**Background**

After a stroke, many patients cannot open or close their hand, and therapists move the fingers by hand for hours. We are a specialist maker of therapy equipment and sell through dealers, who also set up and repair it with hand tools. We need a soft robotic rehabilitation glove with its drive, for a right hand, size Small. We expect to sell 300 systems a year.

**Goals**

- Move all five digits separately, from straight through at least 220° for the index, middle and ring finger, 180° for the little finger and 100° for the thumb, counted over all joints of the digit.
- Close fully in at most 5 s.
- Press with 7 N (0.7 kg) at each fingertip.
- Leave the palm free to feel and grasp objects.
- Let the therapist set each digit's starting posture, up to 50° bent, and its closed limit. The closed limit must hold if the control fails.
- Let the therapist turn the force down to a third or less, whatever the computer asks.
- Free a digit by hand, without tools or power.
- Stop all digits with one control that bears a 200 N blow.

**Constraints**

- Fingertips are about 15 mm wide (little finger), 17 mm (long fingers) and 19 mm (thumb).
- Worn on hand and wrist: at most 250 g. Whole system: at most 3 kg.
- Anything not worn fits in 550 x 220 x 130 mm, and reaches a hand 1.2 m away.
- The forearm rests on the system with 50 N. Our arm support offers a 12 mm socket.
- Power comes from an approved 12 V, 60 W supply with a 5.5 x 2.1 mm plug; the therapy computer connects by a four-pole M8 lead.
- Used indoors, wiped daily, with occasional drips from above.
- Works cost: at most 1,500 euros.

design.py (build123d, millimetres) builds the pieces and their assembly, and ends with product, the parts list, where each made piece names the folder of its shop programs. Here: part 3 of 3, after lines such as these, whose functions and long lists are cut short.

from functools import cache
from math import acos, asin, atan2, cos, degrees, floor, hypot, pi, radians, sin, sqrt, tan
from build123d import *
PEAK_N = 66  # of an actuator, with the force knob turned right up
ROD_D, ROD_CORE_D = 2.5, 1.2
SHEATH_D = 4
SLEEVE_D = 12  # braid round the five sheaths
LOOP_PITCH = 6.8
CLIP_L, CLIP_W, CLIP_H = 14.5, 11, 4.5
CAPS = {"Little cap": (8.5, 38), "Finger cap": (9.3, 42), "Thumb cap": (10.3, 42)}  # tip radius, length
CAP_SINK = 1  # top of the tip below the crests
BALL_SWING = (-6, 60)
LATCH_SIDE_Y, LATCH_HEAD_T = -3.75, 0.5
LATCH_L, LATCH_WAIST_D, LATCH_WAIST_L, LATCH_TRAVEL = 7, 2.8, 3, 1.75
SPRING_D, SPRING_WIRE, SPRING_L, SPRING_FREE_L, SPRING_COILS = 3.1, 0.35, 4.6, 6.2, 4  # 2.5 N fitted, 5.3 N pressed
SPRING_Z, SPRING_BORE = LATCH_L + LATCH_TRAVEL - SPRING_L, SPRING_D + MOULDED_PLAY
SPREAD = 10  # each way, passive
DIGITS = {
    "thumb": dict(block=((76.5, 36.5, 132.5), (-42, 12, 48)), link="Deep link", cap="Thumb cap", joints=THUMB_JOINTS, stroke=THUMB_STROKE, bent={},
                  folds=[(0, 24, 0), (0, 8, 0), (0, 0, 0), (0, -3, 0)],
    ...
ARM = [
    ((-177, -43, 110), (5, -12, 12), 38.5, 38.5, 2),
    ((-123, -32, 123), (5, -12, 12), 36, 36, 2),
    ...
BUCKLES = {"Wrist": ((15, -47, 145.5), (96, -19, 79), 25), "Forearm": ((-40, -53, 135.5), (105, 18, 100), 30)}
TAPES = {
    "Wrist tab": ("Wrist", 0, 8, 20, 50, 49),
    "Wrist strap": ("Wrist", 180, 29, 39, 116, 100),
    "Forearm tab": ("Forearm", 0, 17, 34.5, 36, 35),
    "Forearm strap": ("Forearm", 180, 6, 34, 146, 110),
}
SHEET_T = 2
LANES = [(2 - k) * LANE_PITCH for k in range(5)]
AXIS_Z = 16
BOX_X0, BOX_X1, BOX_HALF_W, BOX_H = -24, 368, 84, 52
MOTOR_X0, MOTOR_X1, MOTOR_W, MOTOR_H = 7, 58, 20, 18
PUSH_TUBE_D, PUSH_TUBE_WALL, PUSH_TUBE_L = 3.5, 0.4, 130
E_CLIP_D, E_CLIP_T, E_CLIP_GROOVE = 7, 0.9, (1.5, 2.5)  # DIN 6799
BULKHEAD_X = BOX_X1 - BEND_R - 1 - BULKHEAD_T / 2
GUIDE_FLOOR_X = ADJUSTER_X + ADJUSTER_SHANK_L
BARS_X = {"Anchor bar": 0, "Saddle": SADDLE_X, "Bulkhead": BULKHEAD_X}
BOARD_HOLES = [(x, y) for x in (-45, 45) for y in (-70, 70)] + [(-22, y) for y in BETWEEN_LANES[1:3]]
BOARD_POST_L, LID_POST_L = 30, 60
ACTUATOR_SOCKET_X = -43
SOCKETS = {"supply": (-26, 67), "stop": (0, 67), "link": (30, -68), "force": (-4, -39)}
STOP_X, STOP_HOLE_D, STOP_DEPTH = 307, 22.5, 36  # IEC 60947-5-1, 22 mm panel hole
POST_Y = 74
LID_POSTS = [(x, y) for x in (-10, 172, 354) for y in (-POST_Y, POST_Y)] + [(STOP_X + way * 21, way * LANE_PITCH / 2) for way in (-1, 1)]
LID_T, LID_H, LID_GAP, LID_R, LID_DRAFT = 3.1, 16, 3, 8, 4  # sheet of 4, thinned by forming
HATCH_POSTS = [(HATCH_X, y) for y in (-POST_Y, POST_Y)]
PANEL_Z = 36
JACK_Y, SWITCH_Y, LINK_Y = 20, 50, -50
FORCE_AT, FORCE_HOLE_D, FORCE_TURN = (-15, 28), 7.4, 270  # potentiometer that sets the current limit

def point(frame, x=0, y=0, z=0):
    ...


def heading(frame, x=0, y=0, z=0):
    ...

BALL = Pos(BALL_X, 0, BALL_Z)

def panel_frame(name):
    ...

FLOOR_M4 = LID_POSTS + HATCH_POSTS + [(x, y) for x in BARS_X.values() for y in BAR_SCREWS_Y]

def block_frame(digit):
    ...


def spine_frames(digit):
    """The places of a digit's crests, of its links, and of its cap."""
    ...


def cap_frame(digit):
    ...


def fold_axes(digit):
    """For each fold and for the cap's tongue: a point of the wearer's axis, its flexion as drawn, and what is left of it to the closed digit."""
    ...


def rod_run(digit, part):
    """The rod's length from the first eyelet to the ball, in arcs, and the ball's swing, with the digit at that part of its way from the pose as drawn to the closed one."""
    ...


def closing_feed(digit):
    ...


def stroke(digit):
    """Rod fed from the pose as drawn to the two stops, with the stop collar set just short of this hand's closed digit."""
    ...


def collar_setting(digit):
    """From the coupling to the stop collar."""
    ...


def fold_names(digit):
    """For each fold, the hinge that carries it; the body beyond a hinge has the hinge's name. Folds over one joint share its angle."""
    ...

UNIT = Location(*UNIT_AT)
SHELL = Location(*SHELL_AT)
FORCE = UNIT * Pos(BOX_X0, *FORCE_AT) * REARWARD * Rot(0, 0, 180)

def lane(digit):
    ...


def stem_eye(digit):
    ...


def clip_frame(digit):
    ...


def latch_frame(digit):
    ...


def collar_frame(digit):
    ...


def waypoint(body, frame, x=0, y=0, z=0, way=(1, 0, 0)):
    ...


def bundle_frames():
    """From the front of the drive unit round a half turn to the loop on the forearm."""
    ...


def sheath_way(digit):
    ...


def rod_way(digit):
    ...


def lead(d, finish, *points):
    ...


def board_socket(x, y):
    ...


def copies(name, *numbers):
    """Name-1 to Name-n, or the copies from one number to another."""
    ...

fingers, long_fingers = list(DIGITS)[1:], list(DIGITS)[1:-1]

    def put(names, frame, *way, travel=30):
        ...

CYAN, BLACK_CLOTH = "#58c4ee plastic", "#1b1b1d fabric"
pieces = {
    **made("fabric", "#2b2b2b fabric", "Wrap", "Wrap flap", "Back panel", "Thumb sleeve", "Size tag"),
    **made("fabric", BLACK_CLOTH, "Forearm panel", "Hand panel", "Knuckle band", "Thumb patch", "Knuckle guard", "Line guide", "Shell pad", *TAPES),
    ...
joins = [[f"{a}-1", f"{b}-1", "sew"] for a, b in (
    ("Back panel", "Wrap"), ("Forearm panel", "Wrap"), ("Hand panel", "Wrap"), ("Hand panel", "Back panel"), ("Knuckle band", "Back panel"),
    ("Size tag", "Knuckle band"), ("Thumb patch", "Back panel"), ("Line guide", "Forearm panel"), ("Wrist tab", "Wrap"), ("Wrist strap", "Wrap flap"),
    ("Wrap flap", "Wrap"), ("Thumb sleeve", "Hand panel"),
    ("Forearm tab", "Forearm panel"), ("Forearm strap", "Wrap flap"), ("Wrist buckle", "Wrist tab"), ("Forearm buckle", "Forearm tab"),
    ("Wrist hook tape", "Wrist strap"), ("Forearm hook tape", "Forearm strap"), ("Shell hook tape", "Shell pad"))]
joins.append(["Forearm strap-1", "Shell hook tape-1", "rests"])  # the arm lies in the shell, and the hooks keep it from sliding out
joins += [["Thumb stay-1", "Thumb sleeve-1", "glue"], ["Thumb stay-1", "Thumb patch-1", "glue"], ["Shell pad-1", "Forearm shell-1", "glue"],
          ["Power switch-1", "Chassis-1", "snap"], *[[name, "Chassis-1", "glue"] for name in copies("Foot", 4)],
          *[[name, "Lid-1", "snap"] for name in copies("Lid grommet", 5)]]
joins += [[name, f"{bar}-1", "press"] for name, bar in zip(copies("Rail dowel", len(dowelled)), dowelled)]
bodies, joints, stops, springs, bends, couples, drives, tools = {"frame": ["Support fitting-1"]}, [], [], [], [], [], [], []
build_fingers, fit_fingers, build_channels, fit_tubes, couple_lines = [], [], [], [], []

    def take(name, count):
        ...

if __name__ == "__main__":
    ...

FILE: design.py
    for n, (digit, d) in enumerate(DIGITS.items(), 1):
        names, drive, (opened, closed) = fold_names(digit), f"{digit} drive", stroke(digit)
        crests, link_frames, tip = spine_frames(digit)
        links, eyelets, [cap] = take(d["link"], len(link_frames)), take("Eyelet", len(crests)), take(d["cap"], 1)
        chain = [f"Knuckle block-{n}", *links, cap]
        its_clip, its_plug = ("Thumb clip-1", "Thumb plug-1") if digit == "thumb" else (f"Clip-{n - 1}", f"Sheath plug-{n - 1}")
        its_guide = f"Guide tube-{n - 1}" if digit in long_fingers else f"{digit.capitalize()} guide tube-1"
        its_clamp = f"{'Clamp screw' if n % 2 else 'Tall clamp screw'}-{(n + 1) // 2}"

        # One actuator to a digit.
        bodies[f"{digit} stem"] = [f"{name}-{n}" for name in ("Actuator stem", "Coupling", "Coupling pin", "Set screw", "Push tube")]
        joints.append({"name": drive, "type": "slide", "on": "frame", "moves": f"{digit} stem", "at": list(stem_eye(digit).position), "axis": list(heading(UNIT, 1)),
                       "range": [opened, closed]})
        drives.append({"joint": drive, "by": [f"Actuator case-{n}", f"Actuator stem-{n}"], "rated": 50, "peak": PEAK_N, "speed": 20, "brake": False})
        stops += [{"joint": drive, "at": opened, "between": [f"Actuator stem-{n}", f"Actuator case-{n}"]}, {"joint": drive, "at": closed, "between": [f"Stop collar-{n}", f"Stop bush-{n}"]}]
        tip_r, tip_x = CAPS[d["cap"]]
        tools.append({"on": f"Tip plate-{n}", "at": list(point(tip, tip_x - tip_r, 0, -2 * tip_r - CAP_SINK)), "payload_kg": 0.7})

        across, feed = list(heading(tip, y=1)), closing_feed(digit)
        for i, (joint, name, parent, (pivot, bent, angle)) in enumerate(zip(d["over"], names, ["frame", *names], fold_axes(digit))):
            bodies.setdefault(name, []).extend([chain[i + 1], *eyelets[i + 1:i + 2]])
            hinge = {"name": name, "type": "hinge", "on": parent, "moves": name, "at": list(pivot), "flexes": chain[i + 1]}
            if joint == "spread":
                aside = {f"{other} spread": SPREAD if m < n else -SPREAD for m, other in enumerate(DIGITS, 1) if other not in (digit, "thumb")}
                joints.append({**hinge, "axis": list(heading(tip, z=1)), "range": [-SPREAD, SPREAD], "after": aside})
            elif joint:
                joints.append({**hinge, "axis": across, "range": [min(-bent, angle * opened / feed), angle * max(closed / feed, 1)]})
                couples.append({"follows": name, "drive": drive, "ratio": angle / feed, "cable": True})
        bodies[names[-1]] += [f"Tip plate-{n}", f"Nail plate-{n}", f"Latch keeper-{n}", f"Latch spring-{n}"]

        # The ball swings in its seat, so that the rod leaves it straight.
        swivel = f"{digit} rod end"
        bodies[swivel] = [f"Rod end-{n}"]
        joints.append({"name": swivel, "type": "ball", "on": names[-1], "moves": swivel, "at": list((tip * BALL).position), "axis": list(heading(tip, y=-1)),
                       "range": {"tilt": [-1, 1], "lean": [-1, 1], "turn": list(BALL_SWING)}})
        couples.append({"follows": f"{swivel}.turn", "drive": drive, "ratio": rod_run(digit, 1)[1] / feed, "cable": True})

        # What is set by hand: the adjuster, the stop collar, the plug in its clip, and the latch pin.
        base, setting, limit, latch = block_frame(digit), f"{digit} adjuster", f"{digit} stop collar", f"{digit} latch"
        limits = [-collar_setting(digit), closed]
        bodies[limit] = [f"Stop collar-{n}", f"Collar screw-{n}"]
        ends = [BOX_X1 + SHEET_T - GUIDE_FLOOR_X, E_CLIP_GROOVE[1] - E_CLIP_GROOVE[0] - E_CLIP_T]
        bodies[setting] = [f"Adjuster-{n}", its_guide, f"Stop bush-{n}", f"Adjuster clip-{n}", f"Adjuster ferrule-{n}"]
        bodies[f"{digit} plug"], bodies[latch] = [its_plug, f"Plug plunger-{n}", f"Plug ferrule-{n}"], [f"Latch pin-{n}"]
        joints += [
            {"name": setting, "type": "slide", "on": "frame", "moves": setting, "at": list(point(lane(digit), BULKHEAD_X)), "axis": list(heading(UNIT, 1)),
             "range": ends, "holds_by": [its_clamp, f"Adjuster-{n}"]},
            {"name": limit, "type": "slide", "on": f"{digit} stem", "moves": limit, "at": list(collar_frame(digit).position), "axis": list(heading(UNIT, 1)),
             "range": limits, "holds_by": [f"Stop collar-{n}", f"Push tube-{n}"]},
            {"name": f"{digit} plug", "type": "hinge", "on": "frame", "moves": f"{digit} plug", "at": list(point(clip_frame(digit), z=CLIP_H - 1)), "axis": list(heading(base, z=1)), "slack": True},
            {"name": latch, "type": "slide", "on": names[-1], "moves": latch, "at": list(point(latch_frame(digit), z=-LATCH_SIDE_Y)), "axis": list(heading(latch_frame(digit), z=1)),
             "range": [0, LATCH_TRAVEL]}]
        stops += [{"joint": setting, "at": ends[0], "between": [f"Adjuster-{n}", "Chassis-1"]}, {"joint": setting, "at": ends[1], "between": [f"Adjuster clip-{n}", "Bulkhead-1"]},
                  {"joint": limit, "at": limits[0], "between": [f"Stop collar-{n}", f"Coupling-{n}"]}, {"joint": limit, "at": limits[1], "between": [f"Stop collar-{n}", f"Stop bush-{n}"]},
                  {"joint": latch, "at": 0, "between": [f"Latch pin-{n}", f"Latch keeper-{n}"]}, {"joint": latch, "at": LATCH_TRAVEL, "between": [f"Latch pin-{n}", f"Tip plate-{n}"]}]
        springs.append({"copy": f"Latch spring-{n}", "from": [latch, list(point(latch_frame(digit), z=SPRING_Z))], "to": [names[-1], list(point(latch_frame(digit), z=SPRING_Z + SPRING_L))]})

        joins += [[a, b, "overmould"] for a, b in zip(chain, chain[1:])] + [[a, b, "snap"] for a, b in zip(eyelets, chain)]
        joins += [[f"Block plate-{n}", "Thumb patch-1" if digit == "thumb" else "Knuckle band-1", "sew"], [f"Nail plate-{n}", f"Tip plate-{n}", "weld"],
                  [f"Latch keeper-{n}", f"Tip plate-{n}", "press"], [f"Plug plunger-{n}", its_plug, "press"], [f"Stop bush-{n}", its_guide, "press"],
                  [its_guide, f"Adjuster-{n}", "glue"], [f"Adjuster clip-{n}", f"Adjuster-{n}", "snap"], [f"Coupling pin-{n}", f"Coupling-{n}", "press"]]

        build_fingers += [
            {"group": f"{digit} tip plate", "steps": [
                {"put": [f"Tip plate-{n}"]}, put(f"Rod end-{n}", tip, 0, 0, -1), put(f"Latch spring-{n}", tip, 0, -1), put(f"Latch pin-{n}", tip, 0, -1), put(f"Latch keeper-{n}", tip, 0, 0, -1)]},
            {"group": f"{digit} piece", "steps": [
                {"put": [cap]}, *[put(name, crest, 0, 0, 1) for name, crest in zip(chain[-2::-1], crests[::-1])],
                {"put": [f"Nail plate-{n}"], "path": [list(heading(tip, z=-5)), list(heading(tip, -21)), list(heading(tip, -10, 0, -30))]}, put(f"@{digit} tip plate", tip, 0, 0, 1),
                *[{"put": [eye], "path": [list(heading(crest, -LOOP_PITCH / 2)), list(heading(crest, z=15))]} for eye, crest in zip(eyelets[::-1], crests[::-1])]]}]
        if digit in fingers:
            joins.append([f"Knuckle guard-{n - 1}", f"Block plate-{n}", "sew"])
            bends += [[f"Knuckle guard-{n - 1}", name] for name in (*links[:4], *eyelets[1:3], cap)]
            fit_fingers.append(put(f"Knuckle guard-{n - 1}", base, 0, 0, 1, travel=50))
        fit_fingers += [put(name, base, 0, 0, 1, travel=50) for name in (f"Block plate-{n}", f"@{digit} piece", its_clip, f"Clip screw-{n}")]
        # Set screws and eye screws go in with thread lock.
        build_channels += [
            {"group": f"{digit} actuator", "steps": [{"put": [f"Actuator case-{n}", f"Actuator stem-{n}"]}, put(f"Coupling-{n}", UNIT, 1), put(f"Coupling pin-{n}", UNIT, 0, 0, 1),
                                                     put(f"Push tube-{n}", UNIT, 1), put(f"Set screw-{n}", UNIT, 0, 0, 1),
                                                     put(f"Stop collar-{n}", UNIT, 1, travel=PUSH_TUBE_L), put(f"Collar screw-{n}", UNIT, 0, 0, 1)]},
            put(f"@{digit} actuator", UNIT, 0, 0, 1, travel=70)]
        fit_tubes += [{"group": setting, "steps": [{"put": [f"Adjuster-{n}"]}, put(its_guide, UNIT, -1, travel=50), put(f"Stop bush-{n}", UNIT, -1), put(f"Adjuster ferrule-{n}", UNIT, 1)]},
                      put(f"@{setting}", UNIT, 1, travel=160), put(f"Adjuster clip-{n}", UNIT, 0, 0, 1, travel=60)]
        couple_lines += [{"group": f"{digit} plug", "steps": [{"put": [its_plug]}, put(f"Plug plunger-{n}", base, 0, 0, -1), put(f"Plug ferrule-{n}", base, -1)]},
                         {"put": [f"@{digit} plug"], "path": [list(heading(base, y=-9.5)), list(heading(base, z=20))]}]

    # The force knob is drawn turned right up; turned down, it limits each rod to about 15 N, whatever the controller asks.
    bodies["force knob"] = ["Force knob-1"]
    joints.append({"name": "force knob", "type": "hinge", "on": "frame", "moves": "force knob", "at": list(point(FORCE, z=SHEET_T)), "axis": list(heading(FORCE, z=1)),
                   "range": [0, FORCE_TURN], "holds_by": ["Force potentiometer-1", "Force knob-1"]})

    back = Location(*ARM[7][:2])
    order = [
        {"put": ["Chassis-1"]},
        {"group": "drive frame", "steps": [
            {"put": ["Side rail-1"]}, put([f"{bar}-1" for bar in BARS_X], UNIT, 0, 1), put(copies("Rail dowel", 3) + copies("Rail screw", 3), UNIT, 0, -1),
            put("Side rail-2", UNIT, 0, 1), put(copies("Rail dowel", 4, 6) + copies("Rail screw", 4, 6), UNIT, 0, 1)]},
        put("@drive frame", UNIT, 0, 0, 1, travel=70),
        put(["Supply jack-1", "Link socket-1", "Power switch-1"], UNIT, -1), put(copies("Panel nut", 2), UNIT, 1),
        put("Force potentiometer-1", UNIT, 1, travel=10), put("Force nut-1", UNIT, -1), put("Force knob-1", UNIT, -1),
        put([*copies("Lid post", len(LID_POSTS + HATCH_POSTS)), *copies("Board post", len(BOARD_HOLES))], UNIT, 0, 0, 1, travel=70),
        put(copies("Floor screw", len(FLOOR_M4)) + copies("Post screw", len(BOARD_HOLES)) + copies("Foot", 4), UNIT, 0, 0, -1),
        *build_channels,
        put(copies("Eye screw", 5) + ["Saddle strap-1"], UNIT, 0, 0, 1, travel=60), put(copies("Saddle screw", 2), UNIT, 0, 0, 1, travel=60),
        *fit_tubes,
        put("Control board-1", UNIT, 0, 0, 1, travel=40), put(copies("Board screw", len(BOARD_HOLES)), UNIT, 0, 0, 1, travel=40),
        {"group": "lid", "steps": [{"put": ["Lid-1"]}, put(copies("Lid grommet", 5), UNIT, 0, 0, 1), put("Stop button-1", UNIT, 0, 0, 1, travel=40), put("Stop nut-1", UNIT, 0, 0, -1, travel=40)]},
        put("@lid", UNIT, 0, 0, 1, travel=50), put(copies("Lid screw", len(LID_POSTS)), UNIT, 0, 0, 1),
        put("Hatch-1", UNIT, 0, 0, 1, travel=10), put(copies("Hatch screw", 2), UNIT, 0, 0, 1),
        put(copies("Clamp screw", 3) + copies("Tall clamp screw", 2), UNIT, 0, 0, 1, travel=50),
        *build_fingers,
        {"group": "shell", "steps": [{"put": ["Forearm shell-1"]}, put("Support fitting-1", SHELL, 0, 0, -1), put(copies("Shell screw", 2), SHELL, 0, 0, 1), put("Shell pad-1", SHELL, 1, travel=110),
                                     put("Shell hook tape-1", SHELL, 0, 0, 1, travel=90)]},
        {"group": "glove", "steps": [
            {"put": ["Wrap-1"]}, put("Wrap flap-1", panel_frame("Wrap flap"), 0, 0, 1),
            *[put(f"{name}-1", back, 0, 0, 1, travel=50) for name in ("Back panel", "Forearm panel", "Hand panel", "Knuckle band", "Size tag", "Line guide")],
            put("Thumb sleeve-1", block_frame("thumb"), 1, 1), *[put(name, block_frame("thumb"), 0, 0, 1) for name in ("Thumb stay-1", "Thumb patch-1")],
            *[put(f"{name} buckle-1", Location(*BUCKLES[name][:2]), 0, 0, 1) for name in BUCKLES],
            *[{"put": [f"{name}-1"], "in_place": "threaded"} for name in (*TAPES, "Wrist hook tape", "Forearm hook tape")],
            *fit_fingers, put("@shell", SHELL, 0, 0, -1, travel=70)]},
        put("@glove", UNIT, 0, 0, 1, travel=50),
        *couple_lines,
    ]

    def close(seconds, **parts):
        return {"move": {f"{digit} drive": round(part * stroke(digit)[1], 1) for digit, part in parts.items()}, "seconds": seconds}

    rear, forward = BOX_X0 - SHEET_T, (1, 0, 0)
    stop_z = LID_POST_L + LID_T - STOP_DEPTH + 6
    product = {
        "name": "Soft robotic rehabilitation glove with drive unit",
        "yearly": 300,
        "pieces": pieces, "bodies": bodies, "joins": joins, "joints": joints, "stops": stops, "springs": springs, "bends": bends, "couples": couples, "drives": drives, "tools": tools,
        # Supply: an outside medical supply of 12 V, 5 A, through jack and rocker switch to J1 and a 4 A fuse.
        # Motor rail, 12 V, 2.3 A with all five at their limit: from the fuse through the stop button (J2, normally closed) and the watchdog's switch Q1.
        # Logic rail, 5 V, 40 mA: from the fuse through the regulator U8; it stays on when the stop button is pressed.
        # Motors: H-bridges U1 to U5, each limited by its shunt to the 0.15 to 0.45 A that the force knob sets, on a three-core lead to J4.
        # Position potentiometers: five inputs of the controller U6, pulled up so that a broken wiper reads out of range; one five-core lead each, to J11 to J15.
        # Computer link, two current loops of 10 mA from the computer: link socket to J3 and the optocouplers U9 and U10.
        # Each rod is crimped in its push tube and swaged in its rod end; each sheath is crimped in two ferrules, which screw into its adjuster and its plug.
        "cables": [
            *[{"d": ROD_D, "finish": "black plastic", "through": rod_way(digit)} for digit in DIGITS],
            *[{"d": ROD_CORE_D, "finish": "stainless steel", "through": [*rod_way(digit), waypoint(fold_names(digit)[-1], cap_frame(digit) * BALL)]} for digit in DIGITS],
            *[{"d": SHEATH_D, "finish": "black plastic", "through": sheath_way(digit)} for digit in DIGITS],
            {"d": SLEEVE_D, "finish": BLACK_CLOTH, "through": [waypoint("frame", frame) for frame in bundle_frames()]},
            *[lead(3, "grey plastic", ((14, y, AXIS_Z + MOTOR_H / 2), (0, 0, 1)), ((30, y, 54), forward), board_socket(ACTUATOR_SOCKET_X, y)) for y in LANES],
            lead(2, "red plastic", ((rear + 13, JACK_Y + 1.5, PANEL_Z), forward), ((rear + 29, (JACK_Y + SWITCH_Y) / 2, PANEL_Z), (0, 1, 0)), ((rear + 17.1, SWITCH_Y - 3.5, PANEL_Z), (-1, 0, 0))),
            lead(2, "red plastic", ((rear + 17.1, SWITCH_Y + 3.5, PANEL_Z), forward), ((44, 66, 51), forward), board_socket(*SOCKETS["supply"])),
            lead(2, "black plastic", ((rear + 13, JACK_Y - 1.5, PANEL_Z), forward), ((6, 40, 44), (0, 1, 0.2)), ((44, 63, 55), forward), board_socket(SOCKETS["supply"][0] + 4, SOCKETS["supply"][1])),
            *[lead(2, "red plastic", ((STOP_X + x, 9.2, stop_z), (0, 1, 0)), ((STOP_X - 4 + x, 55, 40 - x), (-0.3, 1, 0)), *[((place, POST_Y + 7, 44 - x), (-1, 0, 0)) for place in (270, 160)],
                   ((104, 67, 53.5 - x * 0.7), (-1, 0, 0)), board_socket(SOCKETS["stop"][0] + 2 + x, SOCKETS["stop"][1])) for x in (-2, 2)],
            lead(3, "grey plastic", ((BOX_X0 + 3, FORCE_AT[0], FORCE_AT[1] + 11.5), forward), ((30, SOCKETS["force"][1], 50), forward), ((68, SOCKETS["force"][1], 54), forward), board_socket(*SOCKETS["force"])),
            lead(3, "grey plastic", ((rear + 13, LINK_Y, PANEL_Z), forward), ((30, -64, 50), forward), ((100, -68, 54), forward), board_socket(*SOCKETS["link"])),
        ],
        "order": order,
        "show": [close(0.5, little=0.25), close(0.5, little=0.45, ring=0.25), close(0.5, ring=0.45, middle=0.25), close(0.5, middle=0.45, index=0.25), close(0.5, index=0.45, thumb=0.4),
                 close(1.2, **dict.fromkeys(DIGITS, 0)), close(1.6, **dict.fromkeys(DIGITS, 0.55)), close(1.6, **dict.fromkeys(DIGITS, 0))],
        "stands": False, "mounted": ["Support fitting-1", *copies("Foot", 4)],
        "spec": {"grams": 2275, "volts": 12, "watts": 60,
                 "loads": [*[{"joint": f"{digit} drive", "newtons": PEAK_N} for digit in DIGITS], {"on": "Stop button-1", "newtons": 200, "way": [0, 0, -1]}]},
        "carries": [{"on": ["Forearm shell-1"], "newtons": 50}],  # a resting arm
    }
